**Background**

Schools, clubs and parents want a cheap kit from which a child of about ten builds a tracked tank chassis and learns how a motor, gears and a circuit make it move. It is an open running chassis, without hull, turret, steering or remote control. The moving parts and the whole circuit must stay in sight, and the child must be able to break the circuit by hand.

**Goals**

- Drive straight on a level floor at 0.15 m/s or more.
- Climb a 10 degree ramp, and get over a book or door sill 10 mm high.
- Run on 3 V from AA cells (IEC R6), and draw about 0.45 W on a level floor.
- Bear a child's hand that presses down with 50 N, shared by both sides, without lasting damage.
- Go together with simple hand tools and a soldering iron. Cells must change without tools.

**Constraints**

- Volume: 20,000 kits a year.
- Size when built: at most 240 mm long, 120 mm wide and 65 mm high.
- Mass: at most 200 g with cells.
- Use: dry indoor floors, in short runs.
- Owners add parts from the common hobby range, which is made for 2 mm shafts and screws, and for holes at a pitch of 5 mm. The chassis must offer such holes along both sides.
- Cost: this is a cheap product, and cost decides between solutions that work equally well.
- Maker: an ordinary toy firm. It can call on wood, sheet-metal, wire and machining shops, on die casters, on moulders of plastics and rubber, on printers for short runs, and on catalogue suppliers of fasteners, motors and electrical parts.

The designer's answer:

**What the sill and the hand ask**

Two cases set the layout: a 10 mm edge to climb, and 50 N from above. The ramp is mild. At 175 g, 10 degrees takes 0.175 × 9.81 × sin 10° = 0.30 N. I add about 0.45 N for drag in bearings and track links, an estimate still to be tested, so the tracks must pull some 0.75 N.

**A wedge instead of a flat loop**

A flat loop on two equal axles is the simplest track. Even with the largest wheels that 65 mm of height allows, its surface meets a 10 mm edge at 46 degrees from the floor. So I use three axles. The road and idler axles stand on the floor, and the drive axle sits 170 mm from the idlers and higher than both. Between drive and road wheels the track forms a ramp at 25 degrees, which rises 16.6 mm, so a 10 mm edge meets its straight part. The centre of mass lies an estimated 30 mm from the road axle toward the idlers, which keeps the raised end up.

**One motor for both tracks**

Two motors would allow steering, which nobody asks for. They would draw more than the 0.45 W, and any difference between them would pull the chassis off its line. One TT gear motor, 48 to 1, with a 2 × 90 mm shaft right through it, turns both drive wheels together. Its usual yellow case would hide the gears, so both halves are ordered in clear ABS.

At 3 V it runs at 90 rpm. With the track at a radius of 19.2 mm, that is 1.5 × 2π × 19.2 = 181 mm/s. Its running torque of 12 mN m gives 0.63 N at the tracks, and its stall torque of 36 mN m gives 1.9 N. The ramp's 0.75 N lies between them, so the motor climbs slowed down, which suits short runs.

**Two rails with a grid of holes**

A moulded tub would hide the works, and holes in its sides would need slides in the tool. Two separate rails leave the motor, wheels and circuit open to view, and one mould makes both. Each is ABS, 185 mm long, with a web 15 mm high and 2 mm thick and a rib 6 mm deep along its middle. All holes lie along the mould's pull. Two rows of 2.1 mm at a pitch of 5 mm take 2 mm screws. Holes of 2.2 mm in the rib are plain bearings.

With 25 N halfway between the floor axles, a rail bends by 25 × 132.5 / 4 = 828 N mm. Through a column of holes its section modulus is about 47 mm³, so the stress is 18 MPa. ABS yields near 40 MPa.

Two steel tie rods, 2 × 58 mm, sit 5 mm deep in blind sockets and set the rails apart. The holes on either side of each socket are only 0.6 mm deep, which leaves it 3 mm of wall.

**Hanging the road axle and holding the motor**

The road axle lies 13 mm below the rails' centre line, under their lower edge. Two stamped steel hangers, 1.2 mm thick, carry it.

The gear motor's case sits near the middle, 11 mm or more from either rail, and its mounting holes are centred beyond the rails' upper and lower edges, so bolts would need brackets. Instead it hangs on its own shaft, and only its turning has to be stopped. A third tie rod between the hangers lies under the can. A strip of 1 mm steel, screwed to one rail, lies over it. The stalled motor pushes with 36 / 47.5 = 0.8 N. The strip is bent 1 degree further than it sits, and presses with an estimated 2 N.

Pressing that rod into steel takes an estimated 110 to 340 N, more than a hand gives. The works does it in a fixture, and the kit holds rod and hangers as one part.

**Axles and wheels that go on by hand**

With the hand over the road axle, each wheel carries 25 N at 15.5 mm outside the hanger. That is 388 N mm on a 2 mm wire, or about 490 MPa. Mild steel would bend, so the axles are drawn C45. Even that has little to spare.

Hubs are polypropylene, and collars are polyethylene. Both grip by three crush ribs, which a hand can push over the axle. A hub goes on with an estimated 70 N and holds 70 N mm, against 36 N mm if one track takes the whole stalled torque. Polypropylene creeps, so aged hubs have to be measured too, and get thicker ribs if they slip. The tyres are TPE and stretch over the hubs.

**Tracks without a tensioner**

Separate links would mean dozens of small pieces and pins on each side. One rubber loop of 46 pads costs less and goes on in a moment. A sliding axle to tension it would add parts to both rails, so the loop does that work. It is 453 mm round inside when free, and the wheels stretch it by about 2%. It then pulls with an estimated 0.9 N. Four rows of arched links join the pads, and the inner two run beside the tyres' rows of studs.

By friction alone I expect the two tracks to pass 1.2 N with the ramp leading and 2.8 N with the idlers leading. Both figures need a test.

**A circuit that can be read**

Two AA cells in series lie in a bought holder, which stands on edge against the far rail with its open side toward the middle. Its knife switch is the link between the cells, so a child sees the circuit open. Two leads run to the motor's tags, the red one to the lower tag and the black one to the upper, which makes the ramp lead. Their spare length hangs in a loop beside the near rail. The holder's lower edge comes down to 9.7 mm above the track's ground line.

Without a fuse, a short in the leads could overheat the holder's springs if a child fits other cells than zinc-carbon. So the holder comes with a resettable fuse on its plus tag, and a clear sleeve covers fuse, tag and eyelet. The fuse holds 0.5 A, which is what the stalled motor draws, and trips at 1 A. It has an estimated 0.8 ohm, against the motor's 3 / 0.5 = 6 ohm. That costs the running motor 0.15 × 0.8 = 0.12 V, and leaves the tracks 1.9 × 6 / 6.8 = 1.7 N at the stall, still above the ramp's 0.75 N. The loss has to be tested.

**Making 20,000 kits**

Each kit needs six hubs, collars and tyres and two rails, so moulds pay for themselves. The tyre's mould has four slides, which draw off the studs. The tracks are pressed as endless loops on a loose mandrel. Hangers and strip are stamped, and the axles and rods are cut and knurled from wire. Motor, holder, cells, screws and nuts are bought.

**Building it and keeping it running**

1. Screw the holder to the far rail and press in two tie rods.
2. Pass the motor's shaft through that rail, and screw one of the two joined hangers to it.
3. Press on the near rail, screw it to the other hanger, then fit the strip.
4. Slide in the axles and push on collars and wheels.
5. Solder the red lead to the motor's lower tag and the black one to the upper, stretch on the tracks, and snap in the cells with the switch open.

Cells lift out between the rails, and a worn track pulls off over the wheels.

**Check against the brief**

- Size: met, at 212 × 107 × 59 mm with the tracks stretched.
- Mass: met by estimate, at 175 g.
- Speed: to be tested. The motor's 90 rpm gives 0.18 m/s, but drag, the fuse and tired cells take some of it.
- Straight running: to be tested. One shaft turns both drive wheels, so only slip or unequal tracks can turn it.
- Works in sight, circuit broken by hand: met. The gears run in a closed case, but show through its clear halves, whose price is still to be asked. The model draws the gear motor from outside only, without the gears in it.
- Supply: met for the 3 V. The power is to be tested with the tracks on; the motor's running current gives 3 V × 0.15 A = 0.45 W.
- 10 degree ramp: to be tested, with the ramp leading and so with the lower grip of 1.2 N. Motor and grip suffice on paper.
- 10 mm sill: to be tested, and only with the ramp leading. If the track gives way between the floor wheels, the holder strikes the sill by 0.3 mm, so it has to sit higher. The standard wiring makes the ramp lead from the first run. With the leads swapped at the motor the idlers would lead, which grip better but meet the edge at 58 degrees.
- 50 N hand: the rails hold at their holes, with 18 of 40 MPa, but their 0.2 mm cutting marks are sharp notches and have to be tried too. The road axle is to be tested, as 490 MPa is close to the wire's yield; if it stays bent, it needs harder wire. A hand on the raised end tips the chassis onto the drive wheels, and puts 25 × 11.5 / 0.785 = 366 MPa on the motor's shaft, whose steel must still be specified.
- Hand assembly: to be tested with children, as 70 N on a hub is a firm push. The force that presses the tie rods into the rails is still to be worked out.
- Cell change without tools: met.
- Hole grid: met on both rails, though the holder blocks the inner side of the far rail's holes over 58 mm.
- Cost: not costed. Moulds and bought parts have to be priced before release.

Three more weak spots remain, and I accept only the last. A wire laid across the holder's other bare contacts passes the fuse by, so the kit is for zinc-carbon cells only, since others could overheat the holder's springs in such a short. A child may fit them all the same and be burnt, so before release that short has to be tested with alkaline cells; if the springs overheat, those contacts need covers. The track's pull falls as the rubber relaxes, and nothing takes up the slack, so the grip must be checked on relaxed loops, and the loop made shorter if it falls below the ramp's 0.75 N. The gear case is not sealed against dust.

design.py (build123d, millimetres) builds the pieces and their assembly, and ends with product, the parts list, where each made piece names the folder of its shop programs. Its other words: bodies: what moves as one, the first standing still; joins: how the copies of a body hold; joints: a tree, each at 0 in the pose drawn; holds_by: the pair that keeps a setting, or hand, or load; stops: copies that meet at the end of a range; couples: gears, screws, belts and cables; rolls: how it runs on the floor; cables: drawn only; order: each copy with the way it comes from, and how far; show: about six seconds of the product at work; along: threaded on before the wire is fixed; bends: pressed aside as the other moves; yearly: how many are made in a year; spec: the ratings, loads, sizes and flows of such a product; drives: what moves each axis.

FILE: design.py
"""Tracked tank chassis kit: two perforated rails, six wheels, two rubber tracks, one 48:1 gear motor, two AA cells.

Chassis sizes run from the middle of the drive axle: x along the rails, y across, z square to the rails.
"""
import math

from build123d import *


DRAFT = 1  # degrees, on moulded walls
SEAT = (Align.CENTER, Align.CENTER, Align.MIN)

# Axles and rods, of 2 mm steel wire
WHEELBASE = 170
ROAD_X, ROAD_DROP = 37.5, 13
ROD_D, AXLE_L, ROD_CHAMFER = 2, 90, 0.3
RUN_D, LEAD_IN = 2.2, 0.2  # a running fit, and the chamfer of a hole that a rod enters
AXLE_KNURL = 14  # from each end, under the hubs. Knurls are 2.05 over the teeth, so they pass the bearings
# Hubs and collars grip by crush ribs: a hub goes on with 70 N and holds 70 N mm, a collar goes on with 20 N
GRIP_D, GRIP_RIBS, GRIP_RIB_W = 1.9, 3, 0.5
TIE_X = (62.5, 137.5)  # the rods set the rails apart; the axles' collars keep the rails on them

# Rail: a cross section with three rows of holes
PITCH = 5
RAIL_L, RAIL_H, RAIL_WEB = 185, 15, 2
RIB_W, RIB_H = 6, 4.4
RAIL_Y = 27
RAIL_X = WHEELBASE + PITCH / 2 - RAIL_L / 2  # the idlers run in the last hole
PASS_D, PILOT_D = 2.1, 1.6  # for 2 mm tapping screws
BIG_HOLE_D, BIG_HOLE_X = 5.6, 70  # takes a TT motor's stub
SOCKET_D, SOCKET_DEPTH = 1.98, 3  # blind holes of the inner face
TIE_DEPTH, DUMMY_DEPTH = 5, 0.6  # a tie rod's socket, and the holes beside it, which are blind to leave it a wall
TIE_L = 2 * (RAIL_Y - RIB_W / 2 + TIE_DEPTH)
SCORES, SCORE_PITCH, SCORE_DEPTH = 4, 35, 0.2  # cutting marks round the web

# Perforated steel plates. They lie on the inner face of a rail's web, and 2 mm tapping screws cut their thread in them
PLATE_Y, SCREW_Y = RAIL_Y - RAIL_WEB / 2, RAIL_Y + RAIL_WEB / 2
PLATE_EDGE, PLATE_SCREW_L = 2.5, 6
SHEET, BEND_R = 1, 1  # thicker than the screws' pitch
STRIP_X, STRIP_W, STRIP_CORNER, STRIP_HOLE_D = 47.5, 11, 2.5, 2.3
STRIP_ROWS, STRIP_PITCH, STRIP_GAUGE = 8, 5.8, 5.5  # pairs of holes, along and across
STRIP_FIRST, STRIP_END = 9, 3  # from the leg to the first pair, and from the last to the free end
# The gear motor hangs on its own shaft, and the strip holds its can down on a third tie rod between the hangers.
STRIP_SPRING = 1  # degrees by which it is bent further than it sits
REST_X = ROAD_X + PITCH  # of that rod
HANGER_W, HANGER_T, HANGER_CORNER = 16, 1.2, 2

# Wheel: z runs outward from the hub's inner edge
WHEEL_Y, WHEEL_W = 34, 15
BARREL_R, BARREL_L, HUB_WALL = 16, 13.5, 1.2
LIP_R, LIP_W = 11.8, 0.9
DISC_Z, DISC_T, DISC_CROWN = 10.4, 1.4, 1
SPOKES, SPOKE_W, WINDOW_R = 6, 5.4, (6.4, 9.9)
BOSS_D, MOUTH_D, MOUTH_L = 5, 2.4, 3
HUB_GRIP = AXLE_L / 2 - WHEEL_Y - MOUTH_L
HUB_RIBS, HUB_RIB_T, HUB_RIB_Z = 3, 1, 3
FLUTE_R, FLUTE_L, FLUTE_W, CAP_R, NUT_R = 7.2, 4.4, 1.4, 2.2, 5
TYRE_R, TYRE_SHOULDER, STUD_R = 17.4, 3.4, 18.9
TYRE_STRETCH = 0.35  # its bore is 2% under the hub
STUDS, STUD_D, STUD_ROWS = 24, 1.4, (1.1, 4.3, 7.5, 10.7)
COLLAR_D, COLLAR_L, END_PLAY = 5.5, 3.5, 0.4  # play on each side

# Track: crowned pads joined by four rows of arched links
TRACK_W, TRACK_Y = 24, WHEEL_Y + WHEEL_W / 2
TRACK_BITE = 1.4  # its free loop lies so far inside the studs' tips
TREAD_R = STUD_R - TRACK_BITE
# There is no tensioner: the wheels stretch the loop, of rubber of 60 Shore A, by 2%, and it pulls with 0.9 N
PADS, PAD_L, PAD_TOP, PAD_T, PAD_EDGE_T = 46, 6.4, 4.8, 2, 1.2
PAD_START = 3.5  # first pad of the upper run, from the drive axle
SEAM_PADS = (0, 12)
DIMPLE_D, DIMPLE_Y = 1.5, 5.5
LINK_L, LINK_T, LINK_W = 8.4, 0.8, 1.7
LINK_ROWS = ((4.8, 0.9), (10, 1.4))  # place across, and height of the arch on the inner face

# TT gear motor with the wide case, 72.5 x 22.5 x 21.4: z runs outward from the joint of the two halves
CASE_Y = 1  # of that joint and of the motor's axis
CASE_NOSE, CASE_FRONT, CASE_H, CASE_CORNER, CASE_EDGE = 12, 28, 22.5, 5, 0.4
CASE_DEPTH, COVER_DEPTH = 12, 9.4  # the far half holds the gears, and stands well proud of the neck
NECK_END, NECK_HALF, NECK_R = 40, 8.5, 11  # the neck clears the road axle by 1
LUG_X, LUG_L, LUG_H, LUG_T, LUG_HOLE = -14.8, 5.5, 5.4, 1.5, 3
MOUNT_X, MOUNT_Y, MOUNT_D = 22, 8.75, 3  # two 3 mm holes, 17.5 apart
CASE_SCREW_X, CASE_SCREW_SEAT, CASE_SCREW_RECESS = 25.5, 10, 3.7  # the heads lie on the far side
CASE_SCREW_D, CASE_SCREW_L = 2, 16
PEG_X, PEG_Y, PEG_D = -9, 8.3, 1.5  # holes of the pegs that locate the halves
HOOK_X, HOOK_L, HOOK_W, HOOK_H = 32.5, 3.4, 3.6, 1.4
LOCATOR_X, LOCATOR_D, LOCATOR_H = 11, 4, 2
STUB_D, STUB_FLATS, STUB_L, JOURNAL_L = 5.4, 3.7, 9, 2
STRAP_T, STRAP_W, STRAP_START, STRAP_EYE_D = 1, 9.6, 30, 13.5

# Its motor, of size 130: z runs from the can's front toward the gears
MOTOR_D, MOTOR_FLATS, MOTOR_L, CAN_L = 20.1, 15.1, 25, 20.5
MOTOR_BOSS_D, MOTOR_BOSS_L = 10, 2  # rear bearing
BRUSH_Z, BRUSH_T, BRUSH_W, TAG_X, TAG_END = -22, 0.2, 2, 5.7, 10.5

# Holder for two AA cells (IEC R6): z runs from its back
HOLDER_X, HOLDER_L, HOLDER_H, HOLDER_END, HOLDER_WALL = 95, 58, 15.5, 1.4, 1
HOLDER_SCREW_X, HOLDER_FLOOR = 15, 1.2
CELL_D, CELL_L, CELL_Y, CRADLE_R = 14.3, 50.3, 7.5, 7.3
CELL_Z = HOLDER_FLOOR + CRADLE_R
TAB_X, TAB_GAP = (8, 24), 25.2
EYELET_D, EYELET_HEAD_D, EYELET_HEAD, CONTACT_D, CONTACT_T = 2.4, 4.4, 0.6, 8, 0.4
SPRING_L, SPRING_WIRE = 3, 0.6  # fitted
FUSE_D, FUSE_T, FUSE_LEG, SLEEVE_T = 8, 3, 0.6, 0.4  # resettable: holds 0.5 A, trips at 1 A
FUSE_OFF = 1.65  # from the plus eyelet's middle to the fuse's, so that one round sleeve takes in eyelet and tag
BLADE_L, BLADE_W, BLADE_T, JAW_SHOULDER_D = 35, 5, 0.5, 4.4
JAW_RAMP_D, JAW_LAND_D, JAW_RISE = 10, 7, 0.2  # the shut blade is sprung by the rise, and presses on jaw and pivot with 4 N
JAW_THROAT = BLADE_T + 2 * JAW_RISE
BLADE_ANGLE, BLADE_OPEN = 47, 90  # from upright
BLADE_SHUT = math.degrees(math.asin((JAW_SHOULDER_D + BLADE_W) / 2 / (2 * CELL_Y)))
HOLDER_INSIDE = HOLDER_L / 2 - HOLDER_END
HOLDER_SCREWS = (HOLDER_X - HOLDER_SCREW_X, HOLDER_X + HOLDER_SCREW_X)

# The road wheels and idlers stand on the floor, so the rails slope
SLOPE = math.degrees(math.atan2(ROAD_DROP, WHEELBASE - ROAD_X))
CHASSIS = Pos(0, 0, TREAD_R + PAD_T + WHEELBASE * math.sin(math.radians(SLOPE))) * Rot(0, SLOPE, 0)
AXLES = {"drive": (0, 0), "road": (ROAD_X, -ROAD_DROP), "idler": (WHEELBASE, 0)}
WHEEL_TURN = {"drive": 11, "road": 39, "idler": 35}


# ---------------------------------------------------------------- frame

def rail_holes(first):
    """Places along the rail at the pitch, counted from its end."""
    count = round((RAIL_L - 2 * first) / PITCH) + 1
    return [first - RAIL_L / 2 + k * PITCH for k in range(count)]


BEARINGS, SOCKETS = ([x for x in rail_holes(first) if abs(abs(x) - BIG_HOLE_X) >= PITCH] for first in (PITCH / 2, PITCH))
SOCKETS = [x for x in SOCKETS if all(abs(RAIL_X + x - screw) > PITCH for screw in HOLDER_SCREWS)]  # the rib is solid round the holder's screws
TIE_SOCKETS = [x - RAIL_X for x in TIE_X]
DUMMIES = [x + side * PITCH / 2 for x in TIE_SOCKETS for side in (-1, 1)]


def lead_in(diameter, depth=LEAD_IN):
    """The chamfer of a hole that runs from z = 0 along +z."""
    with BuildPart() as mouth:
        Cone(diameter / 2 + depth, diameter / 2, depth, align=SEAT)
    return mouth.part


def rail_score():
    """A V groove round the web, above and below the rib."""
    half, face = RAIL_H / 2, RAIL_WEB / 2
    with BuildPart() as score:
        with BuildSketch(Plane.XZ.offset(-half)):
            with Locations((0, -face), (0, face)):
                RegularPolygon(SCORE_DEPTH, 4)
        extrude(amount=half - RIB_H / 2 - SCORE_DEPTH)
        with BuildSketch():
            with Locations((0, half)):
                RegularPolygon(SCORE_DEPTH, 4)
        extrude(amount=face, both=True)
        mirror(about=Plane.XZ)
    return score.part


def make_rail():
    """Lies along x; +z is the inner face."""
    inner, outer = Plane.XY.offset(RIB_W / 2) * Rot(180, 0, 0), Plane.XY.offset(-RIB_W / 2)  # both look into the rib
    with BuildPart() as rail:
        Box(RAIL_L, RAIL_H, RAIL_WEB)
        chamfer(rail.edges().filter_by(Axis.X), 0.4)
        with BuildSketch(Plane.YZ):
            Trapezoid(RIB_H + 0.2, RIB_W / 2, 90 - 2 * DRAFT, align=(Align.CENTER, Align.MIN))
            mirror(about=Plane.XZ)
        extrude(amount=RAIL_L / 2, both=True)
        with BuildSketch():
            with Locations([(x, y) for x in rail_holes(PITCH / 2) for y in (-PITCH, PITCH)]):
                Circle(PASS_D / 2)
            with Locations([(x, 0) for x in BEARINGS if x not in DUMMIES]):
                Circle(RUN_D / 2)
            with Locations((-BIG_HOLE_X, 0), (BIG_HOLE_X, 0)):
                Circle(BIG_HOLE_D / 2)
        extrude(amount=RIB_W, both=True, mode=Mode.SUBTRACT)
        with Locations(inner):
            with Locations([(x, 0) for x in SOCKETS]):
                Cylinder(SOCKET_D / 2, SOCKET_DEPTH, align=SEAT, mode=Mode.SUBTRACT)
            with Locations([(x, 0) for x in TIE_SOCKETS]):
                Cylinder(SOCKET_D / 2, TIE_DEPTH, align=SEAT, mode=Mode.SUBTRACT)
                add(lead_in(SOCKET_D), mode=Mode.SUBTRACT)
        with Locations(inner, outer):
            with Locations([(x, 0) for x in DUMMIES]):
                Cylinder(SOCKET_D / 2, DUMMY_DEPTH, align=SEAT, mode=Mode.SUBTRACT)
            with Locations([(AXLES[name][0] - RAIL_X, 0) for name in ("drive", "idler")]):
                add(lead_in(RUN_D), mode=Mode.SUBTRACT)
        with GridLocations(SCORE_PITCH, 0, SCORES, 1):
            add(rail_score(), mode=Mode.SUBTRACT)
    return rail.part


def rod(length):
    with BuildPart() as wire:
        Cylinder(ROD_D / 2, length)
        chamfer(wire.edges().filter_by(GeomType.CIRCLE), ROD_CHAMFER)
    return wire.part


def make_tie_rod():
    """Knurled at both ends."""
    return rod(TIE_L)


def make_axle():
    """Drawn wire, knurled under the hubs."""
    return rod(AXLE_L)


STRIP_L = STRIP_FIRST + (STRIP_ROWS - 1) * STRIP_PITCH + STRIP_END
STRIP_DROP = MOTOR_D / 2 - PITCH  # from its underside down to the screws


def make_motor_strip():
    """Holds the motor down, and lies on it along +y, underside at z = 0; its leg hangs outside y = 0."""
    foot = -STRIP_DROP - PLATE_EDGE
    with BuildPart() as strip:
        with BuildSketch(Plane.YZ) as section:
            Polygon((-SHEET, foot), (0, foot), (0, 0), (STRIP_L, 0), (STRIP_L, SHEET), (-SHEET, SHEET), align=None)
            fillet(section.vertices().sort_by_distance((0, 0, 0))[0], BEND_R)
            fillet(section.vertices().sort_by_distance((-SHEET, SHEET, 0))[0], BEND_R + SHEET)
        extrude(amount=STRIP_W / 2, both=True)
        fillet(strip.edges().filter_by(Axis.Z).group_by(Axis.Y)[-1] + strip.edges().filter_by(Axis.Y).group_by(Axis.Z)[0], STRIP_CORNER)
        with Locations((0, STRIP_FIRST + (STRIP_ROWS - 1) * STRIP_PITCH / 2, SHEET)):
            with GridLocations(STRIP_GAUGE, STRIP_PITCH, 2, STRIP_ROWS):
                Hole(STRIP_HOLE_D / 2, SHEET)
        with BuildSketch(Plane.XZ):
            with Locations((-PITCH / 2, -STRIP_DROP), (PITCH / 2, -STRIP_DROP)):
                Circle(PILOT_D / 2)
        extrude(amount=SHEET, mode=Mode.SUBTRACT)
    return strip.part


REST_DROP = (MOTOR_D + ROD_D) / 2
HANGER_H = ROAD_DROP - PITCH + 2 * PLATE_EDGE
HANGER_HOLES = [(RUN_D, (0, 0)),  # the road axle; then the screws, and the rod on either side, so that it fits either way round
                *((PILOT_D, (side * PITCH / 2, ROAD_DROP - PITCH)) for side in (-1, 1)),
                *((SOCKET_D, (side * (REST_X - ROAD_X), ROAD_DROP - REST_DROP)) for side in (-1, 1))]


def make_hanger():
    # Carries the road axle at its origin, and the rod under the motor
    with BuildPart() as hanger:
        with BuildSketch():
            with Locations((0, HANGER_H / 2 - PLATE_EDGE)):
                RectangleRounded(HANGER_W, HANGER_H, HANGER_CORNER)
            for diameter, at in HANGER_HOLES:
                with Locations(at):
                    Circle(diameter / 2, mode=Mode.SUBTRACT)
        extrude(amount=HANGER_T)
    return hanger.part


# ---------------------------------------------------------------- wheels and tracks

def grip_bore(length):
    """A drafted bore from z = 0 that clears the axle, but for its crush ribs."""
    with BuildPart() as bore:
        Cone(RUN_D / 2 + lean(length) / 2, RUN_D / 2, length, align=SEAT)
        with PolarLocations(GRIP_D / 2, GRIP_RIBS):
            Box(ROD_D, GRIP_RIB_W, length, align=(Align.MIN, Align.CENTER, Align.MIN), mode=Mode.SUBTRACT)
    return bore.part


def make_collar():
    with BuildPart() as collar:
        with BuildSketch():
            Circle(COLLAR_D / 2)
        extrude(amount=COLLAR_L, taper=DRAFT)
        add(grip_bore(COLLAR_L), mode=Mode.SUBTRACT)
        with Locations(Pos(), Pos(0, 0, COLLAR_L) * Rot(180, 0, 0)):
            add(lead_in(GRIP_D, ROD_CHAMFER), mode=Mode.SUBTRACT)
    return collar.part


def lean(depth):
    """What a drafted wall gives over that depth."""
    return depth * math.tan(math.radians(DRAFT))


def hub_room():
    """The hollow behind the spokes."""
    inside, step, dish = BARREL_R - HUB_WALL, BARREL_L - HUB_WALL, LIP_R - LIP_W + 0.6
    with BuildPart() as room:
        with BuildSketch(Plane.XZ) as section:
            Polygon((0, 0), (inside, 0), (inside - lean(step), step), (dish + 0.4, step), (dish, DISC_Z),
                    (WINDOW_R[0], DISC_Z), (BOSS_D / 2, DISC_Z + DISC_CROWN), (0, DISC_Z + DISC_CROWN), align=None)
            fillet(section.vertices().group_by(Axis.Y)[-1], 0.7)
        revolve()
    return room.part


def make_hub():
    face, crown, dish = DISC_Z + DISC_T, DISC_Z + DISC_T + DISC_CROWN, LIP_R - LIP_W
    with BuildPart() as hub:
        with BuildSketch(Plane.XZ) as section:
            Polygon((0, 0), (BARREL_R, 0), (BARREL_R - lean(BARREL_L), BARREL_L), (LIP_R, BARREL_L), (LIP_R - 0.1, WHEEL_W), (dish, WHEEL_W),
                    (dish - 0.7, face), (WINDOW_R[0], face), (NUT_R - 1, crown), (CAP_R, crown), (CAP_R - 0.4, crown + 0.5), (0, crown + 0.5), align=None)
            fillet(section.vertices().sort_by_distance((BARREL_R, BARREL_L, 0))[0], 1.8)
        revolve()
        add(hub_room(), mode=Mode.SUBTRACT)
        Cone(BOSS_D / 2 - lean(face), BOSS_D / 2, face, align=SEAT)
        with BuildPart():  # ribs, behind every other spoke
            with BuildSketch(Plane.XY.offset(BARREL_L)):
                with PolarLocations(BOSS_D / 4, HUB_RIBS, 180 / SPOKES):
                    Rectangle(BARREL_R, HUB_RIB_T + lean(BARREL_L), align=(Align.MIN, Align.CENTER))
            extrude(amount=HUB_RIB_Z - BARREL_L, taper=0.6 * DRAFT)
            add(hub_room(), mode=Mode.INTERSECT)
        with BuildSketch(Plane.XY.offset(DISC_Z)):  # windows between the spokes
            half = [r * math.tan(math.pi / SPOKES) - SPOKE_W / 2 / math.cos(math.pi / SPOKES) for r in (WINDOW_R[0], WINDOW_R[1] - 0.3)]
            with PolarLocations(0, SPOKES):
                Polygon((WINDOW_R[0] + 0.1, -half[0]), (WINDOW_R[1] - 0.3, -half[1]), (WINDOW_R[1], 0), (WINDOW_R[1] - 0.3, half[1]), (WINDOW_R[0] + 0.1, half[0]), align=None)
        extrude(amount=DISC_T, mode=Mode.SUBTRACT)
        with BuildSketch(Plane.XY.offset(face - 0.4)):  # a flute in each spoke
            with PolarLocations(FLUTE_R, SPOKES, 180 / SPOKES):
                SlotOverall(FLUTE_L, FLUTE_W)
        extrude(amount=2, mode=Mode.SUBTRACT)
        with Locations((0, 0, face)):  # mock wheel nuts
            with PolarLocations(NUT_R, SPOKES):
                Cone(0.7, 0.55, DISC_CROWN + 0.2, align=SEAT)
        add(grip_bore(MOUTH_L + HUB_GRIP), mode=Mode.SUBTRACT)  # the axle bottoms here
        with BuildSketch(Plane.XZ):  # a wide mouth leads the axle in
            Polygon((0, 0), (MOUTH_D / 2 + lean(MOUTH_L), 0), (MOUTH_D / 2, MOUTH_L - 0.4), (GRIP_D / 2, MOUTH_L), (0, MOUTH_L), align=None)
        revolve(mode=Mode.SUBTRACT)
    return hub.part


def tyre_room():
    """The hub's barrel and lip, a little small, so that the tyre grips."""
    bore = BARREL_R - TYRE_STRETCH
    with BuildPart() as room:
        with BuildSketch(Plane.XZ) as section:
            Polygon((0, 0), (bore, 0), (bore - lean(BARREL_L), BARREL_L), (LIP_R, BARREL_L), (LIP_R - 0.1, WHEEL_W), (0, WHEEL_W), align=None)
            fillet(section.vertices().sort_by_distance((bore, BARREL_L, 0))[0], 1.7)
        revolve()
    return room.part


def make_tyre():
    with BuildPart() as tyre:
        with BuildSketch(Plane.XZ) as section:
            Polygon((0, 0), (TYRE_R, 0), (TYRE_R - lean(WHEEL_W) / 2, WHEEL_W), (0, WHEEL_W), align=None)
            fillet(section.vertices().sort_by_distance((TYRE_R, WHEEL_W, 0))[0], TYRE_SHOULDER)
        revolve()
        add(tyre_room(), mode=Mode.SUBTRACT)
        root = TYRE_R - 0.4
        with Locations([Rot(0, 0, (k + row / 2) * 360 / STUDS) * Pos(root, 0, z) * Rot(0, 90, 0) for row, z in enumerate(STUD_ROWS) for k in range(STUDS)]):
            Cone(STUD_D / 2 + 0.1, STUD_D / 2 - 0.2, STUD_R - root, align=SEAT)
    return tyre.part


def track_runs():
    """The three straight runs: the axle that each leaves, its heading and length, and the wrap round the next wheel."""
    centres = [Vector(*AXLES[name]) for name in ("drive", "idler", "road")]
    ways = [b - a for a, b in zip(centres, centres[1:] + centres[:1])]
    headings = [math.atan2(w.Y, w.X) for w in ways]
    return [(c, h, w.length, (h - after) % math.tau) for c, h, w, after in zip(centres, headings, ways, headings[1:] + headings[:1])]


TRACK_PATH = sum(length for _, _, length, _ in track_runs()) + math.tau * TREAD_R


def on_track(pads):
    """The place so many pads along the free track's inner face: x ahead, y outward, z across."""
    s = (PAD_START + pads * TRACK_PATH / PADS) % TRACK_PATH
    for centre, heading, length, wrap in track_runs():
        run = Pos(centre) * Rot(0, 0, math.degrees(heading))
        if s <= length:
            return run * Pos(s, TREAD_R)
        if s <= length + wrap * TREAD_R:
            return run * Pos(length, 0) * Rot(0, 0, -math.degrees((s - length) / TREAD_R)) * Pos(0, TREAD_R)
        s -= length + wrap * TREAD_R


def track_pad(seam=False):
    with BuildPart() as pad:
        with BuildSketch():
            Polygon((-PAD_L / 2, 0), (PAD_L / 2, 0), (PAD_L / 2, LINK_T + 0.1), (PAD_TOP / 2, PAD_T + 0.1), (-PAD_TOP / 2, PAD_T + 0.1), (-PAD_L / 2, LINK_T + 0.1), align=None)
        extrude(amount=TRACK_W / 2, both=True)
        with BuildSketch(Plane.ZY):  # crown
            with BuildLine():
                ThreePointArc((-TRACK_W / 2, PAD_EDGE_T), (0, PAD_T), (TRACK_W / 2, PAD_EDGE_T))
                Polyline((TRACK_W / 2, PAD_EDGE_T), (TRACK_W / 2, 3), (-TRACK_W / 2, 3), (-TRACK_W / 2, PAD_EDGE_T))
            make_face()
        extrude(amount=PAD_L, both=True, mode=Mode.SUBTRACT)
        if seam:
            with Locations((0, PAD_T, 0)):
                Box(1, 1.2, TRACK_W, mode=Mode.SUBTRACT)
        else:
            with Locations([Location((0, PAD_T, z), (90, 0, 0)) for z in (-DIMPLE_Y, DIMPLE_Y)]):
                Cylinder(DIMPLE_D / 2, 1, mode=Mode.SUBTRACT)
    return pad.part


def track_link(arch):
    with BuildPart() as link:
        with BuildSketch():
            with BuildLine():
                ThreePointArc((-LINK_L / 2, 0.1), (0, -arch), (LINK_L / 2, 0.1))
                Polyline((LINK_L / 2, 0.1), (LINK_L / 4, LINK_T), (-LINK_L / 4, LINK_T), (-LINK_L / 2, 0.1))
            make_face()
        extrude(amount=LINK_W / 2, both=True)
    return link.part


def make_track():
    """z runs across it."""
    # Moulded in the shape that it runs in, and not as a round ring
    pads = {seam: track_pad(seam) for seam in (False, True)}
    links = [(z, track_link(arch)) for z, arch in LINK_ROWS]
    with BuildPart() as track:
        add([on_track(k) * pads[k in SEAM_PADS] for k in range(PADS)]
            + [on_track(k + 0.5) * Pos(0, 0, side * z) * link for k in range(PADS) for z, link in links for side in (-1, 1)])
    return track.part


# ---------------------------------------------------------------- the bought gear motor, from outside

def motor_section():
    with BuildSketch() as section:
        Circle(MOTOR_D / 2)
        Rectangle(2 * MOTOR_D, MOTOR_FLATS, mode=Mode.INTERSECT)
    return section.sketch


def case_half(depth):
    """What the gear case and its cover share."""
    with BuildPart() as half:
        with BuildSketch() as plan:
            with Locations((-CASE_NOSE, 0)):
                Rectangle(CASE_NOSE + CASE_FRONT, CASE_H, align=(Align.MIN, Align.CENTER))
            fillet(plan.vertices().group_by(Axis.X)[0], CASE_CORNER)
        extrude(amount=depth, taper=DRAFT)
        fillet(half.faces().sort_by(Axis.Z)[-1].edges(), CASE_EDGE)
        with BuildSketch(Plane.YZ.offset(CASE_FRONT - 1)):  # neck
            Circle(NECK_R)
            Rectangle(CASE_H, NECK_HALF, align=(Align.CENTER, Align.MIN), mode=Mode.INTERSECT)
        extrude(amount=NECK_END - CASE_FRONT + 1)
        with BuildSketch(Plane.YZ.offset(CASE_FRONT)):  # the motor's cradle
            add(motor_section())
        extrude(amount=MOTOR_L, mode=Mode.SUBTRACT)
        with BuildSketch(Plane.XZ):  # hook for the strap, with a ramp toward the motor
            Polygon((HOOK_X, NECK_HALF), (HOOK_X + HOOK_L, NECK_HALF), (HOOK_X + 1, NECK_HALF + HOOK_H), (HOOK_X, NECK_HALF + HOOK_H), align=None)
        extrude(amount=HOOK_W / 2, both=True)
        with BuildSketch():  # lug
            with Locations((-CASE_NOSE - LUG_L, 0)):
                RectangleRounded(LUG_L + 1, LUG_H, 0.5, align=(Align.MIN, Align.CENTER))
            with Locations((LUG_X, 0)):
                Circle(LUG_HOLE / 2, mode=Mode.SUBTRACT)
        extrude(amount=LUG_T)
        Hole(RUN_D / 2)
        with Locations((MOUNT_X, MOUNT_Y), (MOUNT_X, -MOUNT_Y)):
            Hole(MOUNT_D / 2)
        with Locations((CASE_SCREW_X, MOUNT_Y), (CASE_SCREW_X, -MOUNT_Y)):
            Hole(PILOT_D / 2)
        with Locations((PEG_X, PEG_Y), (PEG_X, -PEG_Y)):
            Hole(PEG_D / 2)
    return half.part


def make_gear_case():
    """The far half, with the heads of the two screws."""
    with BuildPart() as case:
        add(case_half(CASE_DEPTH))
        with Locations((CASE_SCREW_X, MOUNT_Y), (CASE_SCREW_X, -MOUNT_Y)):
            Hole(PASS_D / 2)
        with BuildSketch(Plane.XY.offset(CASE_SCREW_SEAT)):  # the heads' recesses run into the mounting holes
            with Locations([((MOUNT_X + CASE_SCREW_X) / 2, y) for y in (-MOUNT_Y, MOUNT_Y)]):
                SlotCenterToCenter(CASE_SCREW_X - MOUNT_X, CASE_SCREW_RECESS)
        extrude(amount=CASE_DEPTH, mode=Mode.SUBTRACT)
    return case.part


def make_gear_cover():
    """The near half: the output gear's stub runs in it."""
    with BuildPart() as cover:
        add(case_half(COVER_DEPTH))
        with Locations((LOCATOR_X, 0, COVER_DEPTH)):
            Cylinder(LOCATOR_D / 2, LOCATOR_H, align=SEAT)
        with Locations((0, 0, COVER_DEPTH)):
            Hole(STUB_D / 2 + 0.1, JOURNAL_L + 0.2)
        with Locations((CASE_SCREW_X, MOUNT_Y), (CASE_SCREW_X, -MOUNT_Y)):  # threads
            Hole(CASE_SCREW_D / 2, CASE_SCREW_L - CASE_SCREW_SEAT)
    return cover.part


def make_output_gear():
    """Its journal and flatted stub, fast on the drive shaft."""
    with BuildPart() as gear:
        with Locations((0, 0, COVER_DEPTH - JOURNAL_L)):
            Cylinder(STUB_D / 2, JOURNAL_L, align=SEAT)
        with BuildSketch(Plane.XY.offset(COVER_DEPTH)):
            Circle(STUB_D / 2)
            Rectangle(STUB_FLATS, STUB_D + 1, mode=Mode.INTERSECT)
        extrude(amount=STUB_L)
        Hole(ROD_D / 2, COVER_DEPTH + STUB_L)
    return gear.part


def make_drive_shaft():
    """The gear motor's through shaft, knurled under the hubs and collars."""
    return rod(AXLE_L)


def make_motor_strap():
    """Stretched from hook to hook, with an eye round the motor's rear bearing; z runs from its open end."""
    length = CASE_FRONT + MOTOR_L - STRAP_START
    with BuildPart() as strap:
        with BuildSketch(Plane.XZ) as section:
            Rectangle(2 * (NECK_HALF + STRAP_T), length + STRAP_T, align=(Align.CENTER, Align.MIN))
            fillet(section.vertices().group_by(Axis.Y)[-1], 2 + STRAP_T)
            with BuildSketch(mode=Mode.SUBTRACT) as inside:
                Rectangle(2 * NECK_HALF, length, align=(Align.CENTER, Align.MIN))
                fillet(inside.vertices().group_by(Axis.Y)[-1], 2)
        extrude(amount=STRAP_W / 2, both=True)
        with Locations((0, 0, length)):
            Cylinder(STRAP_EYE_D / 2, STRAP_T, align=SEAT)
            Hole(MOTOR_BOSS_D / 2)
        with Locations((0, 0, HOOK_X - STRAP_START)):  # windows for the hooks
            Box(CASE_H, HOOK_W + 0.4, HOOK_L + 0.4, align=SEAT, mode=Mode.SUBTRACT)
    return strap.part


def make_motor_can():
    with BuildPart() as can:
        extrude(motor_section(), -CAN_L)
    return can.part


def make_motor_brush():
    """Its tail, which is the solder tag."""
    with BuildPart() as brush:
        with Locations((TAG_X, TAG_END, 0)):
            Box(BRUSH_T, TAG_END / 2, BRUSH_W, align=(Align.MIN, Align.MAX, Align.CENTER))
    return brush.part


BRUSHES = [Pos(0, 0, BRUSH_Z) * Rot(0, turn, 0) for turn in (0, 180)]


def make_motor_end_cap():
    with BuildPart() as cap:
        extrude(motor_section().moved(Pos(0, 0, -CAN_L)), CAN_L - MOTOR_L)
        fillet(cap.faces().sort_by(Axis.Z)[0].edges(), 1.2)
        with Locations((0, 0, -MOTOR_L - MOTOR_BOSS_L)):
            Cylinder(MOTOR_BOSS_D / 2, MOTOR_BOSS_L, align=SEAT)
        with Locations(*BRUSHES):
            add(make_motor_brush(), mode=Mode.SUBTRACT)
    return cap.part


# ---------------------------------------------------------------- the bought holder, cells and fasteners

def make_holder_tray():
    outer = CRADLE_R + HOLDER_WALL
    with BuildPart() as tray:
        with BuildSketch(Plane.YZ):  # floor, and side walls that curl over the cells
            with Locations((0, CELL_Z)):
                SlotCenterToCenter(2 * CELL_Y, 2 * outer)
            Rectangle(2 * (CELL_Y + outer), CELL_Z, align=(Align.CENTER, Align.MIN))
            with Locations((0, CELL_Z)):
                SlotCenterToCenter(2 * CELL_Y, 2 * CRADLE_R, mode=Mode.SUBTRACT)
            Polygon((-TAB_GAP / 2, CELL_Z), (TAB_GAP / 2, CELL_Z), (TAB_GAP / 2, HOLDER_H + 2), (-TAB_GAP / 2, HOLDER_H + 2), align=None, mode=Mode.SUBTRACT)
        extrude(amount=HOLDER_INSIDE, both=True)
        with BuildSketch(Plane.XZ) as side:  # only two tabs a side stand above the cells' middle
            tab = [(TAB_X[0], CELL_Z - 0.5), (TAB_X[0] + 1, HOLDER_H - 0.4), (TAB_X[1] - 1, HOLDER_H - 0.4), (TAB_X[1], CELL_Z - 0.5)]
            edge = [*tab, (HOLDER_L / 2, CELL_Z - 0.5), (HOLDER_L / 2, -1)]
            Polygon(*[(-x, z) for x, z in edge], *reversed(edge), align=None)
            fillet(side.vertices().group_by(Axis.Y)[-1], 2)
            fillet(side.vertices().filter_by(lambda v: abs(v.Y - CELL_Z + 0.5) < 0.01 and abs(v.X) < TAB_X[1] + 1), 1)
        extrude(amount=HOLDER_L, both=True, mode=Mode.INTERSECT)
        with BuildSketch(Plane.YZ.offset(HOLDER_INSIDE), Plane.YZ.offset(-HOLDER_L / 2)) as end:
            Rectangle(2 * (CELL_Y + outer), HOLDER_H, align=(Align.CENTER, Align.MIN))
            fillet(end.vertices().group_by(Axis.Y)[-1], 5)
            with Locations((-CELL_Y, CELL_Z), (CELL_Y, CELL_Z)):
                Circle(EYELET_D / 2, mode=Mode.SUBTRACT)
        extrude(amount=HOLDER_END)
        with Locations((HOLDER_INSIDE - BLADE_T / 2, -CELL_Y - BLADE_W / 2 - 0.75, HOLDER_H - 2.5)):  # the open blade's stop
            Box(BLADE_T, 1.5, 2)
        with Locations((-HOLDER_SCREW_X, 0), (HOLDER_SCREW_X, 0)):
            Hole(RUN_D / 2)
    return tray.part


def eyelet(grip, tag=False, head=EYELET_HEAD):
    """A contact rivet through an end wall: z runs inward from the wall's inner face, and the head stands at grip."""
    with BuildPart() as rivet:
        with Locations((0, 0, -HOLDER_END - CONTACT_T)):
            Cylinder(EYELET_HEAD_D / 2, CONTACT_T, align=SEAT)
            Cylinder(EYELET_D / 2, HOLDER_END + CONTACT_T + grip, align=SEAT)
            if tag:
                Box(2, 5.5, CONTACT_T, align=(Align.CENTER, Align.MAX, Align.MIN))
            Cylinder(0.7, 1, align=SEAT, mode=Mode.SUBTRACT)
        with Locations((0, 0, grip)):
            Cylinder(EYELET_HEAD_D / 2, head, align=SEAT)
    return rivet.part


def make_plus_terminal():
    return eyelet(0, tag=True)


def make_fuse():
    """A disc with a leg folded over each face: z runs outward from the plus tag."""
    with BuildPart() as fuse:
        with Locations((0, 0, FUSE_LEG)):
            Cylinder(FUSE_D / 2, FUSE_T, align=SEAT)
        Box(FUSE_LEG, FUSE_D / 2, FUSE_T + 2 * FUSE_LEG, align=SEAT)
    return fuse.part


def make_fuse_sleeve():
    """Shrunk on the fuse, and reaches back to the holder's end wall; z as the fuse's."""
    with BuildPart() as sleeve:
        with BuildSketch(Plane.XY.offset(-CONTACT_T)):
            Circle(FUSE_D / 2 + SLEEVE_T)
            Circle(FUSE_D / 2, mode=Mode.SUBTRACT)
        extrude(amount=CONTACT_T + FUSE_T + 2 * FUSE_LEG)
    return sleeve.part


def make_minus_terminal():
    with BuildPart() as terminal:
        add(eyelet(CONTACT_T, tag=True))
        Cylinder(CONTACT_D / 2, CONTACT_T, align=SEAT)
    return terminal.part


def make_switch_pivot():
    """Its tall head makes both cells' springs equally long."""
    return eyelet(BLADE_T, head=EYELET_HEAD + JAW_THROAT - BLADE_T)


def make_switch_jaw():
    # The blade springs up the ramp and wipes over the land, as far as the shoulder
    with BuildPart() as jaw:
        add(eyelet(JAW_THROAT + CONTACT_T))
        Cone(JAW_RAMP_D / 2, JAW_LAND_D / 2, JAW_RISE, align=SEAT)
        Cylinder(JAW_SHOULDER_D / 2, JAW_THROAT, align=SEAT)
        with Locations((0, 0, JAW_THROAT)):  # seat of the cell's spring
            Cylinder(CONTACT_D / 2, CONTACT_T, align=SEAT)
    return jaw.part


def make_switch_blade():
    with BuildPart() as blade:
        with BuildSketch():
            with Locations((BLADE_L / 2 - BLADE_W / 4, 0)):
                SlotOverall(BLADE_L + BLADE_W / 2, BLADE_W)
            Circle(EYELET_D / 2 + 0.03, mode=Mode.SUBTRACT)
        extrude(amount=BLADE_T)
        chamfer(blade.faces().sort_by(Axis.Z)[0].outer_wire().edges(), JAW_RISE)  # lead-in
        with BuildSketch(Plane.XY.offset(BLADE_T)):  # stiffening bead
            with Locations((BLADE_L / 2, 0)):
                SlotOverall(16, 1.2)
        extrude(amount=0.35, taper=35)
    return blade.part


def make_holder_spring():
    rise = SPRING_L - SPRING_WIRE + 0.04
    coil = Helix(rise / 2.5, rise, CONTACT_D / 2 - SPRING_WIRE / 2, (0, 0, SPRING_WIRE / 2 - 0.02), cone_angle=-32)
    with BuildPart() as spring:
        with BuildSketch(Plane(coil @ 0, z_dir=coil % 0)):
            Circle(SPRING_WIRE / 2)
        sweep(path=coil, is_frenet=True)
    return spring.part


def make_cell():
    with BuildPart() as cell:
        Cylinder(CELL_D / 2, CELL_L - 1.2, align=SEAT)
        chamfer(cell.edges().filter_by(GeomType.CIRCLE), 0.5, 0.4)
        Cylinder(2.55, CELL_L, align=SEAT)
    return cell.part


def pan_screw(length, head_d, point, d=2):
    """A pan-head screw with a cross recess."""
    r, high = d / 2, 0.8 * d
    with BuildPart() as screw:
        with BuildSketch(Plane.XZ):
            with BuildLine():
                Polyline((0, high), (0, -length), (max(r - point, 0.2 * r), -length), (r, point - length), (r, 0), (head_d / 2, 0), (head_d / 2, high / 2))
                ThreePointArc((head_d / 2, high / 2), (head_d / 2 - 0.3 * r, 1.3 * r), (1.1 * r, high))
                Line((1.1 * r, high), (0, high))
            make_face()
        revolve()
        with BuildSketch(Plane.XZ, Plane.YZ):
            Polygon((-0.4 * r, r / 2), (0.4 * r, r / 2), (1.1 * r, high + 0.1), (-1.1 * r, high + 0.1), align=None)
        extrude(amount=0.22 * r, both=True, mode=Mode.SUBTRACT)
    return screw.part


def make_plate_screw():
    return pan_screw(PLATE_SCREW_L, 3.8, 1.6)


def make_case_screw():
    return pan_screw(CASE_SCREW_L, 3.4, 1.6, CASE_SCREW_D)


def make_holder_screw():
    return pan_screw(10, 4, 0.24)


def make_holder_nut():
    with BuildPart() as nut:
        with BuildSketch():
            RegularPolygon(2, 6, major_radius=False)
            Circle(1, mode=Mode.SUBTRACT)
        extrude(amount=1.6)
        with BuildSketch(Plane.XY.offset(1.6)):  # collar with the nylon ring
            Circle(1.9)
            Circle(1, mode=Mode.SUBTRACT)
        extrude(amount=0.6)
        chamfer(nut.faces().sort_by(Axis.Z)[-1].outer_wire().edges(), 0.3)
    return nut.part


# ---------------------------------------------------------------- places

NEAR, FAR = -1, 1


def across(x, y, z, side=NEAR):
    """A place on the chassis whose own z points across, to that side."""
    return CHASSIS * Pos(x, y, z) * Rot(-90 * side, 0, 0)


def point(x, y, z):
    return list((CHASSIS * Pos(x, y, z)).position)


def way(x, y, z):
    return list((Rot(0, SLOPE, 0) * Pos(x, y, z)).position)


MOTOR = CHASSIS * Pos(CASE_FRONT, CASE_Y, 0) * Rot(0, -90, 0)
HOLDER_Y = RAIL_Y - RIB_W / 2
HOLDER = across(HOLDER_X, HOLDER_Y, 0)


def end_wall(end, row, inward=0):
    """A place on a cell's axis, off the holder's end wall: end -1 is the motor's, row 1 the upper; z points at the cell, y at the holder's mouth."""
    return HOLDER * Plane((end * (HOLDER_INSIDE - inward), row * CELL_Y, CELL_Z), x_dir=(0, -end, 0), z_dir=(-end, 0, 0)).location

PLUS_TAG = end_wall(-1, 1, -HOLDER_END - CONTACT_T) * Pos(0, -FUSE_OFF, 0) * Rot(180, 0, 0)  # z points out of the holder
WHEELS = [across(x, side * WHEEL_Y, z, side) * Rot(0, 0, -side * WHEEL_TURN[name]) for name, (x, z) in AXLES.items() for side in (NEAR, FAR)]
BEARING_Y = {"drive": RAIL_Y + RIB_W / 2, "road": PLATE_Y, "idler": RAIL_Y + RIB_W / 2}
COLLARS = [across(x, side * (BEARING_Y[name] + END_PLAY), z, side) for name, (x, z) in AXLES.items() for side in (NEAR, FAR)]
PLATES = ((ROAD_X, -PITCH, NEAR), (ROAD_X, -PITCH, FAR), (STRIP_X, PITCH, NEAR))
PLATE_SCREWS = [across(x + dx, side * SCREW_Y, z, side) for x, z, side in PLATES for dx in (-PITCH / 2, PITCH / 2)]
RODS = [*((x, 0) for x in TIE_X), (REST_X, -REST_DROP)]

if __name__ == "__main__":
    rail, tie_rod, hanger, axle, collar = make_rail(), make_tie_rod(), make_hanger(), make_axle(), make_collar()
    hub, tyre, track, cell, spring = make_hub(), make_tyre(), make_track(), make_cell(), make_holder_spring()
    brush = make_motor_brush()
    plate_screw, case_screw, holder_screw, nut = make_plate_screw(), make_case_screw(), make_holder_screw(), make_holder_nut()
    assembly = Compound(children=[
        *[across(RAIL_X, side * RAIL_Y, 0, -side) * rail for side in (NEAR, FAR)],  # Rail
        *[across(x, 0, z) * tie_rod for x, z in RODS],  # Tie rod
        *[across(ROAD_X, y, -ROAD_DROP) * hanger for y in (HANGER_T - PLATE_Y, PLATE_Y)],  # Hanger
        CHASSIS * Pos(STRIP_X, SHEET - PLATE_Y, MOTOR_D / 2) * make_motor_strip(),  # Motor strip-1
        *[place * plate_screw for place in PLATE_SCREWS],  # Plate screw
        across(0, 0, 0) * make_drive_shaft(),  # Drive shaft-1
        *[across(AXLES[name][0], 0, AXLES[name][1]) * axle for name in ("road", "idler")],  # Axle
        *[place * collar for place in COLLARS],  # Collar
        *[place * hub for place in WHEELS],  # Hub
        *[place * tyre for place in WHEELS],  # Tyre
        *[across(0, side * TRACK_Y, 0) * track for side in (NEAR, FAR)],  # Track
        across(0, CASE_Y, 0, FAR) * make_gear_case(),  # Gear case-1
        across(0, CASE_Y, 0) * make_gear_cover(),  # Gear cover-1
        *[across(CASE_SCREW_X, CASE_Y + CASE_SCREW_SEAT, z, FAR) * case_screw for z in (-MOUNT_Y, MOUNT_Y)],  # Case screw
        across(0, CASE_Y, 0) * make_output_gear(),  # Output gear-1
        CHASSIS * Plane((STRAP_START, CASE_Y, 0), x_dir=(0, 1, 0), z_dir=(1, 0, 0)).location * make_motor_strap(),  # Motor strap-1
        MOTOR * make_motor_can(),  # Motor can-1
        MOTOR * make_motor_end_cap(),  # Motor end cap-1
        *[MOTOR * place * brush for place in BRUSHES],  # Motor brush
        HOLDER * make_holder_tray(),  # Holder tray-1
        end_wall(-1, 1) * make_plus_terminal(),  # Plus terminal-1
        PLUS_TAG * make_fuse(),  # Fuse-1
        PLUS_TAG * make_fuse_sleeve(),  # Fuse sleeve-1
        end_wall(-1, -1) * make_minus_terminal(),  # Minus terminal-1
        end_wall(1, -1) * make_switch_pivot(),  # Switch pivot-1
        end_wall(1, 1) * make_switch_jaw(),  # Switch jaw-1
        end_wall(1, -1) * Rot(0, 0, 180 - BLADE_ANGLE) * make_switch_blade(),  # Switch blade-1
        end_wall(-1, -1, CONTACT_T) * spring,  # Holder spring-1
        end_wall(1, 1, JAW_THROAT + CONTACT_T) * spring,  # Holder spring-2
        end_wall(-1, -1, CONTACT_T + SPRING_L) * cell,  # Cell-1
        end_wall(1, 1, JAW_THROAT + CONTACT_T + SPRING_L) * cell,  # Cell-2
        *[across(x, HOLDER_Y - HOLDER_FLOOR, 0) * holder_screw for x in HOLDER_SCREWS],  # Holder screw
        *[across(x, RAIL_Y + RIB_W / 2, 0, FAR) * nut for x in HOLDER_SCREWS],  # Holder nut
    ])


def made(folder, material, finish, **more):
    return {"folder": folder, "material": material, "finish": finish, **more}


def motor_part(material, finish, grams, **more):
    return {"bought": "TT gear motor 1:48, 3-6 V, 200 rpm, clear wide case, with knurled 2 x 90 steel through shaft", "material": material, "finish": finish, "grams": grams, **more}


def holder_part(material, finish, grams, **more):
    return {"bought": "battery holder 2 x AA with knife switch and leads, 58 x 32 x 15.5, 3 V 1 A, with resettable fuse 0.5 A under clear sleeving on its plus tag", "material": material, "finish": finish, "grams": grams, **more}


def copies(name, *numbers):
    return [f"{name}-{n}" for n in numbers]


def wheel_set(k):
    """The collars, hubs and tyres of the first, second or third axle."""
    return [copy for name in ("Collar", "Hub", "Tyre") for copy in copies(name, 2 * k - 1, 2 * k)]


def hinge(name, moves, x, z):
    return {"name": name, "type": "hinge", "on": "frame", "moves": moves, "at": point(x, 0, z), "axis": way(0, 1, 0)}


def put(names, direction, travel):
    return {"put": names, "from": way(*direction), "travel": travel}


def lead(finish, *stations):
    return {"d": 1.3, "finish": finish, "through": [["frame", point(*at), way(*heading)] for at, heading in stations]}


def spare_loop(lower):
    """A lead's spare length hangs in a loop by the near rail."""
    return [((x, y, z - lower), heading) for (x, y, z), heading in (
        ((65, 0, -6.5), (1, -1, 0)), ((77, -14, -10), (0.3, -1, -0.2)), ((70, -22, -11), (-1, 0, 0)), ((58, -12, -7), (-0.3, 1, 0.2)))]


TO_NEAR, TO_FAR = (0, NEAR, 0), (0, FAR, 0)
GEAR_MOTOR = ["Gear case-1", "Gear cover-1", *copies("Case screw", 1, 2), "Output gear-1", "Drive shaft-1",
              "Motor strap-1", "Motor can-1", "Motor end cap-1", *copies("Motor brush", 1, 2)]
HOLDER_PARTS = ["Holder tray-1", "Plus terminal-1", "Fuse-1", "Fuse sleeve-1", "Minus terminal-1", "Switch pivot-1", "Switch jaw-1", "Switch blade-1", *copies("Holder spring", 1, 2)]
SHAFTS = ("Drive shaft-1", "Axle-1", "Axle-2")
TERMINAL_X, TERMINAL_Y = HOLDER_X - HOLDER_L / 2 - CONTACT_T, HOLDER_Y - CELL_Z + 4.5
TAG = CASE_FRONT - BRUSH_Z

product = {
    "name": "Tracked tank chassis kit",
    "yearly": 20000,
    "pieces": {
        "Rail": made("rail", "ABS", "#12aef0 plastic"),
        "Tie rod": made("tie_rod", "cold-heading steel C10C", "nickel"),
        "Hanger": made("hanger", "steel DC01", "nickel"),
        "Motor strip": made("motor_strip", "steel DC01", "nickel"),
        "Axle": made("axle", "steel C45", "nickel"),
        "Collar": made("collar", "HDPE", "white plastic"),
        "Hub": made("hub", "PP", "white plastic"),
        "Tyre": made("tyre", "TPE", "black rubber"),
        "Track": made("track", "rubber NR", "black rubber"),
        "Gear case": motor_part("ABS", "clear", 5.2),
        "Gear cover": motor_part("ABS", "clear", 5.2),
        "Case screw": motor_part("steel", "nickel", 0.3),
        "Output gear": motor_part("acetal (POM)", "white plastic", 1),
        "Drive shaft": motor_part("steel", "nickel", 2.2),
        "Motor strap": motor_part("PP", "clear", 0.4, flexible=True),
        "Motor can": motor_part("steel", "zinc steel", 16),
        "Motor end cap": motor_part("PA6", "black plastic", 0.9),
        "Motor brush": motor_part("phosphor bronze", "copper", 0.02, flexible=True),
        "Holder tray": holder_part("PP", "black plastic", 5.2),
        "Plus terminal": holder_part("brass", "nickel", 0.2),
        "Fuse": holder_part("HDPE", "#fbd716 plastic", 0.4),
        "Fuse sleeve": holder_part("HDPE", "clear", 0.05, flexible=True),
        "Minus terminal": holder_part("brass", "nickel", 0.4),
        "Switch pivot": holder_part("brass", "nickel", 0.2),
        "Switch jaw": holder_part("brass", "nickel", 0.4),
        "Switch blade": holder_part("phosphor bronze", "nickel", 0.8, flexible=True),
        "Holder spring": holder_part("spring steel", "nickel", 0.1, flexible=True),
        "Cell": {"bought": "CELL AA", "finish": "#d3202a paint", "grams": 17},  # zinc-carbon
        "Plate screw": {"bought": f"TAPPING 2x{PLATE_SCREW_L}", "finish": "nickel"},
        "Holder screw": {"bought": "ISO7045 M2x10", "finish": "nickel"},
        "Holder nut": {"bought": "ISO10511 M2", "finish": "nickel"},
    },
    "bodies": {
        "frame": ["Rail-1", "Rail-2"],
        "drive wheels": ["Drive shaft-1", "Output gear-1", *wheel_set(1)],
        "road wheels": ["Axle-1", *wheel_set(2)],
        "idlers": ["Axle-2", *wheel_set(3)],
        "blade": ["Switch blade-1"],
    },
    "joins": [
        *[[tie, rail, "press"] for tie in copies("Tie rod", 1, 2) for rail in copies("Rail", 1, 2)],
        *[["Tie rod-3", hanger, "press"] for hanger in copies("Hanger", 1, 2)],
        *[[f"{name}-{n}", SHAFTS[(n - 1) // 2], "press"] for name in ("Hub", "Collar") for n in range(1, 7)],
        *[[f"Tyre-{n}", f"Hub-{n}", "press"] for n in range(1, 7)],
        *[[cell, "Holder tray-1", "snap"] for cell in copies("Cell", 1, 2)],
    ],
    "joints": [
        hinge("drive axle", "drive wheels", *AXLES["drive"]),
        hinge("road axle", "road wheels", *AXLES["road"]),
        hinge("idler axle", "idlers", *AXLES["idler"]),
        {"name": "switch", "type": "hinge", "on": "frame", "moves": "blade", "at": list(end_wall(1, -1).position), "axis": way(1, 0, 0),
         "range": [BLADE_SHUT - BLADE_ANGLE, BLADE_OPEN - BLADE_ANGLE], "holds_by": ["Switch blade-1", "Switch pivot-1"]},
    ],
    "stops": [
        {"joint": "switch", "at": BLADE_SHUT - BLADE_ANGLE, "between": ["Switch blade-1", "Switch jaw-1"]},
        {"joint": "switch", "at": BLADE_OPEN - BLADE_ANGLE, "between": ["Switch blade-1", "Holder tray-1"]},
    ],
    "bends": [["Switch blade-1", "Switch jaw-1"]],
    "couples": [
        {"follows": "road axle", "drive": "drive axle", "between": ["Tyre-3", "Tyre-1"], "belt": "Track-1"},
        {"follows": "idler axle", "drive": "drive axle", "between": ["Tyre-6", "Tyre-2"], "belt": "Track-2"},
    ],
    # At 3 V: 1 mN m stalled x 48 x 0.75 for four meshes; 90 rpm
    "drives": [{"joint": "drive axle", "by": ["Gear case-1", "Drive shaft-1"], "rated": 0.012, "peak": 0.036, "speed": 540}],
    "rolls": {"along": [1, 0, 0], "wheels": [["road axle", "Tyre-3"], ["road axle", "Tyre-4"], ["idler axle", "Tyre-5"], ["idler axle", "Tyre-6"]], "driven_by": "road axle"},
    # One rail: 3 V from two AA cells in series, 0.15 A running and 0.5 A stalled, on leads of 0.25 mm2 (4 A), soldered at both ends.
    # The fuse trips for a short in leads or motor, but not for a stalled motor. A short across the holder's other contacts passes it by, so the kit is for zinc-carbon cells only:
    # they limit a dead short to about 3.5 A. The red lead ends at the motor's lower tag, so that the ramp leads.
    # Upper cell's plus, fuse, red lead, motor, black lead, lower cell's minus. The knife switch is the link between the cells, and the only stop.
    "cables": [
        lead("red pvc", ((TERMINAL_X - FUSE_T - 2 * FUSE_LEG, HOLDER_Y - CELL_Z + FUSE_OFF, CELL_Y), (-1, 0, -1)), ((59, 17, -2), (0, -1, -1.5)),
             *spare_loop(0), ((57, 5, -7), (0, 1, 0)), ((TAG, CASE_Y + TAG_END - 0.5, -TAG_X - 0.4), (-1, 0, 0))),
        # The black lead leaves the loop beside the red one, and rises past it
        lead("black pvc", ((TERMINAL_X, TERMINAL_Y, -CELL_Y), (-1, -0.5, 0)), ((60.5, 13, -8), (0, -1, 0)), *spare_loop(1.4)[:-1],
             ((61, -12, -9.4), (-0.3, 1, 0.2)), ((58, 5, 1), (0, 1, 0.6)), ((TAG, CASE_Y + TAG_END - 0.5, TAG_X + 0.4), (-1, 0, 0))),
    ],
    "order": [
        # Pressed at the works, in a fixture that backs each hanger, lines up their holes and sets their spacing; the kit has it as one part
        {"group": "motor rest", "steps": [
            {"put": ["Hanger-2"]},
            put(["Tie rod-3"], TO_NEAR, 10),
            put(["Hanger-1"], TO_NEAR, 10),
        ]},
        {"group": "far side", "steps": [
            {"put": ["Rail-2"]},
            put(HOLDER_PARTS, TO_NEAR, 20),
            put(copies("Holder screw", 1, 2), TO_NEAR, 30),
            put(copies("Holder nut", 1, 2), TO_FAR, 8),
            put(copies("Tie rod", 1, 2), TO_NEAR, 10),
        ]},
        {"put": GEAR_MOTOR},
        put(["@far side"], TO_FAR, 75),
        put(["@motor rest"], (0, 0, -1), 15),
        put(copies("Plate screw", 3, 4), TO_FAR, 15),
        put(["Rail-1"], TO_NEAR, 30),
        put(copies("Plate screw", 1, 2), TO_NEAR, 15),
        put(["Motor strip-1"], (0, 0, 1), 15),
        put(copies("Plate screw", 5, 6), TO_NEAR, 15),
        put(copies("Axle", 1, 2), TO_NEAR, 80),
        put(copies("Collar", 1, 3, 5), TO_NEAR, 20),
        put(copies("Collar", 2, 4, 6), TO_FAR, 20),
        *[step for n, side in enumerate((TO_NEAR, TO_FAR) * 3, 1) for step in (
            {"group": f"wheel {n}", "steps": [{"put": [f"Hub-{n}"]}, put([f"Tyre-{n}"], side, 18)]}, put([f"@wheel {n}"], side, 15))],
        put(["Track-1"], TO_NEAR, 25),
        put(["Track-2"], TO_FAR, 25),
        {"put": ["Cell-1"], "path": [way(0, -15, 12), way(0, 0, 30)]},
        {"put": ["Cell-2"], "path": [way(0, -17, -5.2), way(0, 0, 30)]},
    ],
    "show": [
        {"move": {"switch": BLADE_SHUT - BLADE_ANGLE}, "seconds": 1},
        {"move": {"drive axle": -1440}, "seconds": 4, "steady": True},  # the ramp leads
        {"move": {"switch": 0}, "seconds": 1},
    ],
    "spec": {
        "size": [220, 110, 55],
        "grams": 175,
        "volts": 3, "watts": 0.45,
        "loads": [*({"on": rail, "newtons": 25, "way": [0, 0, -1], "at": point(RAIL_X, side * RAIL_Y, RAIL_H / 2)} for rail, side in (("Rail-1", NEAR), ("Rail-2", FAR))),
                  {"joint": "drive axle", "newton_metres": 0.036}],
    },
}
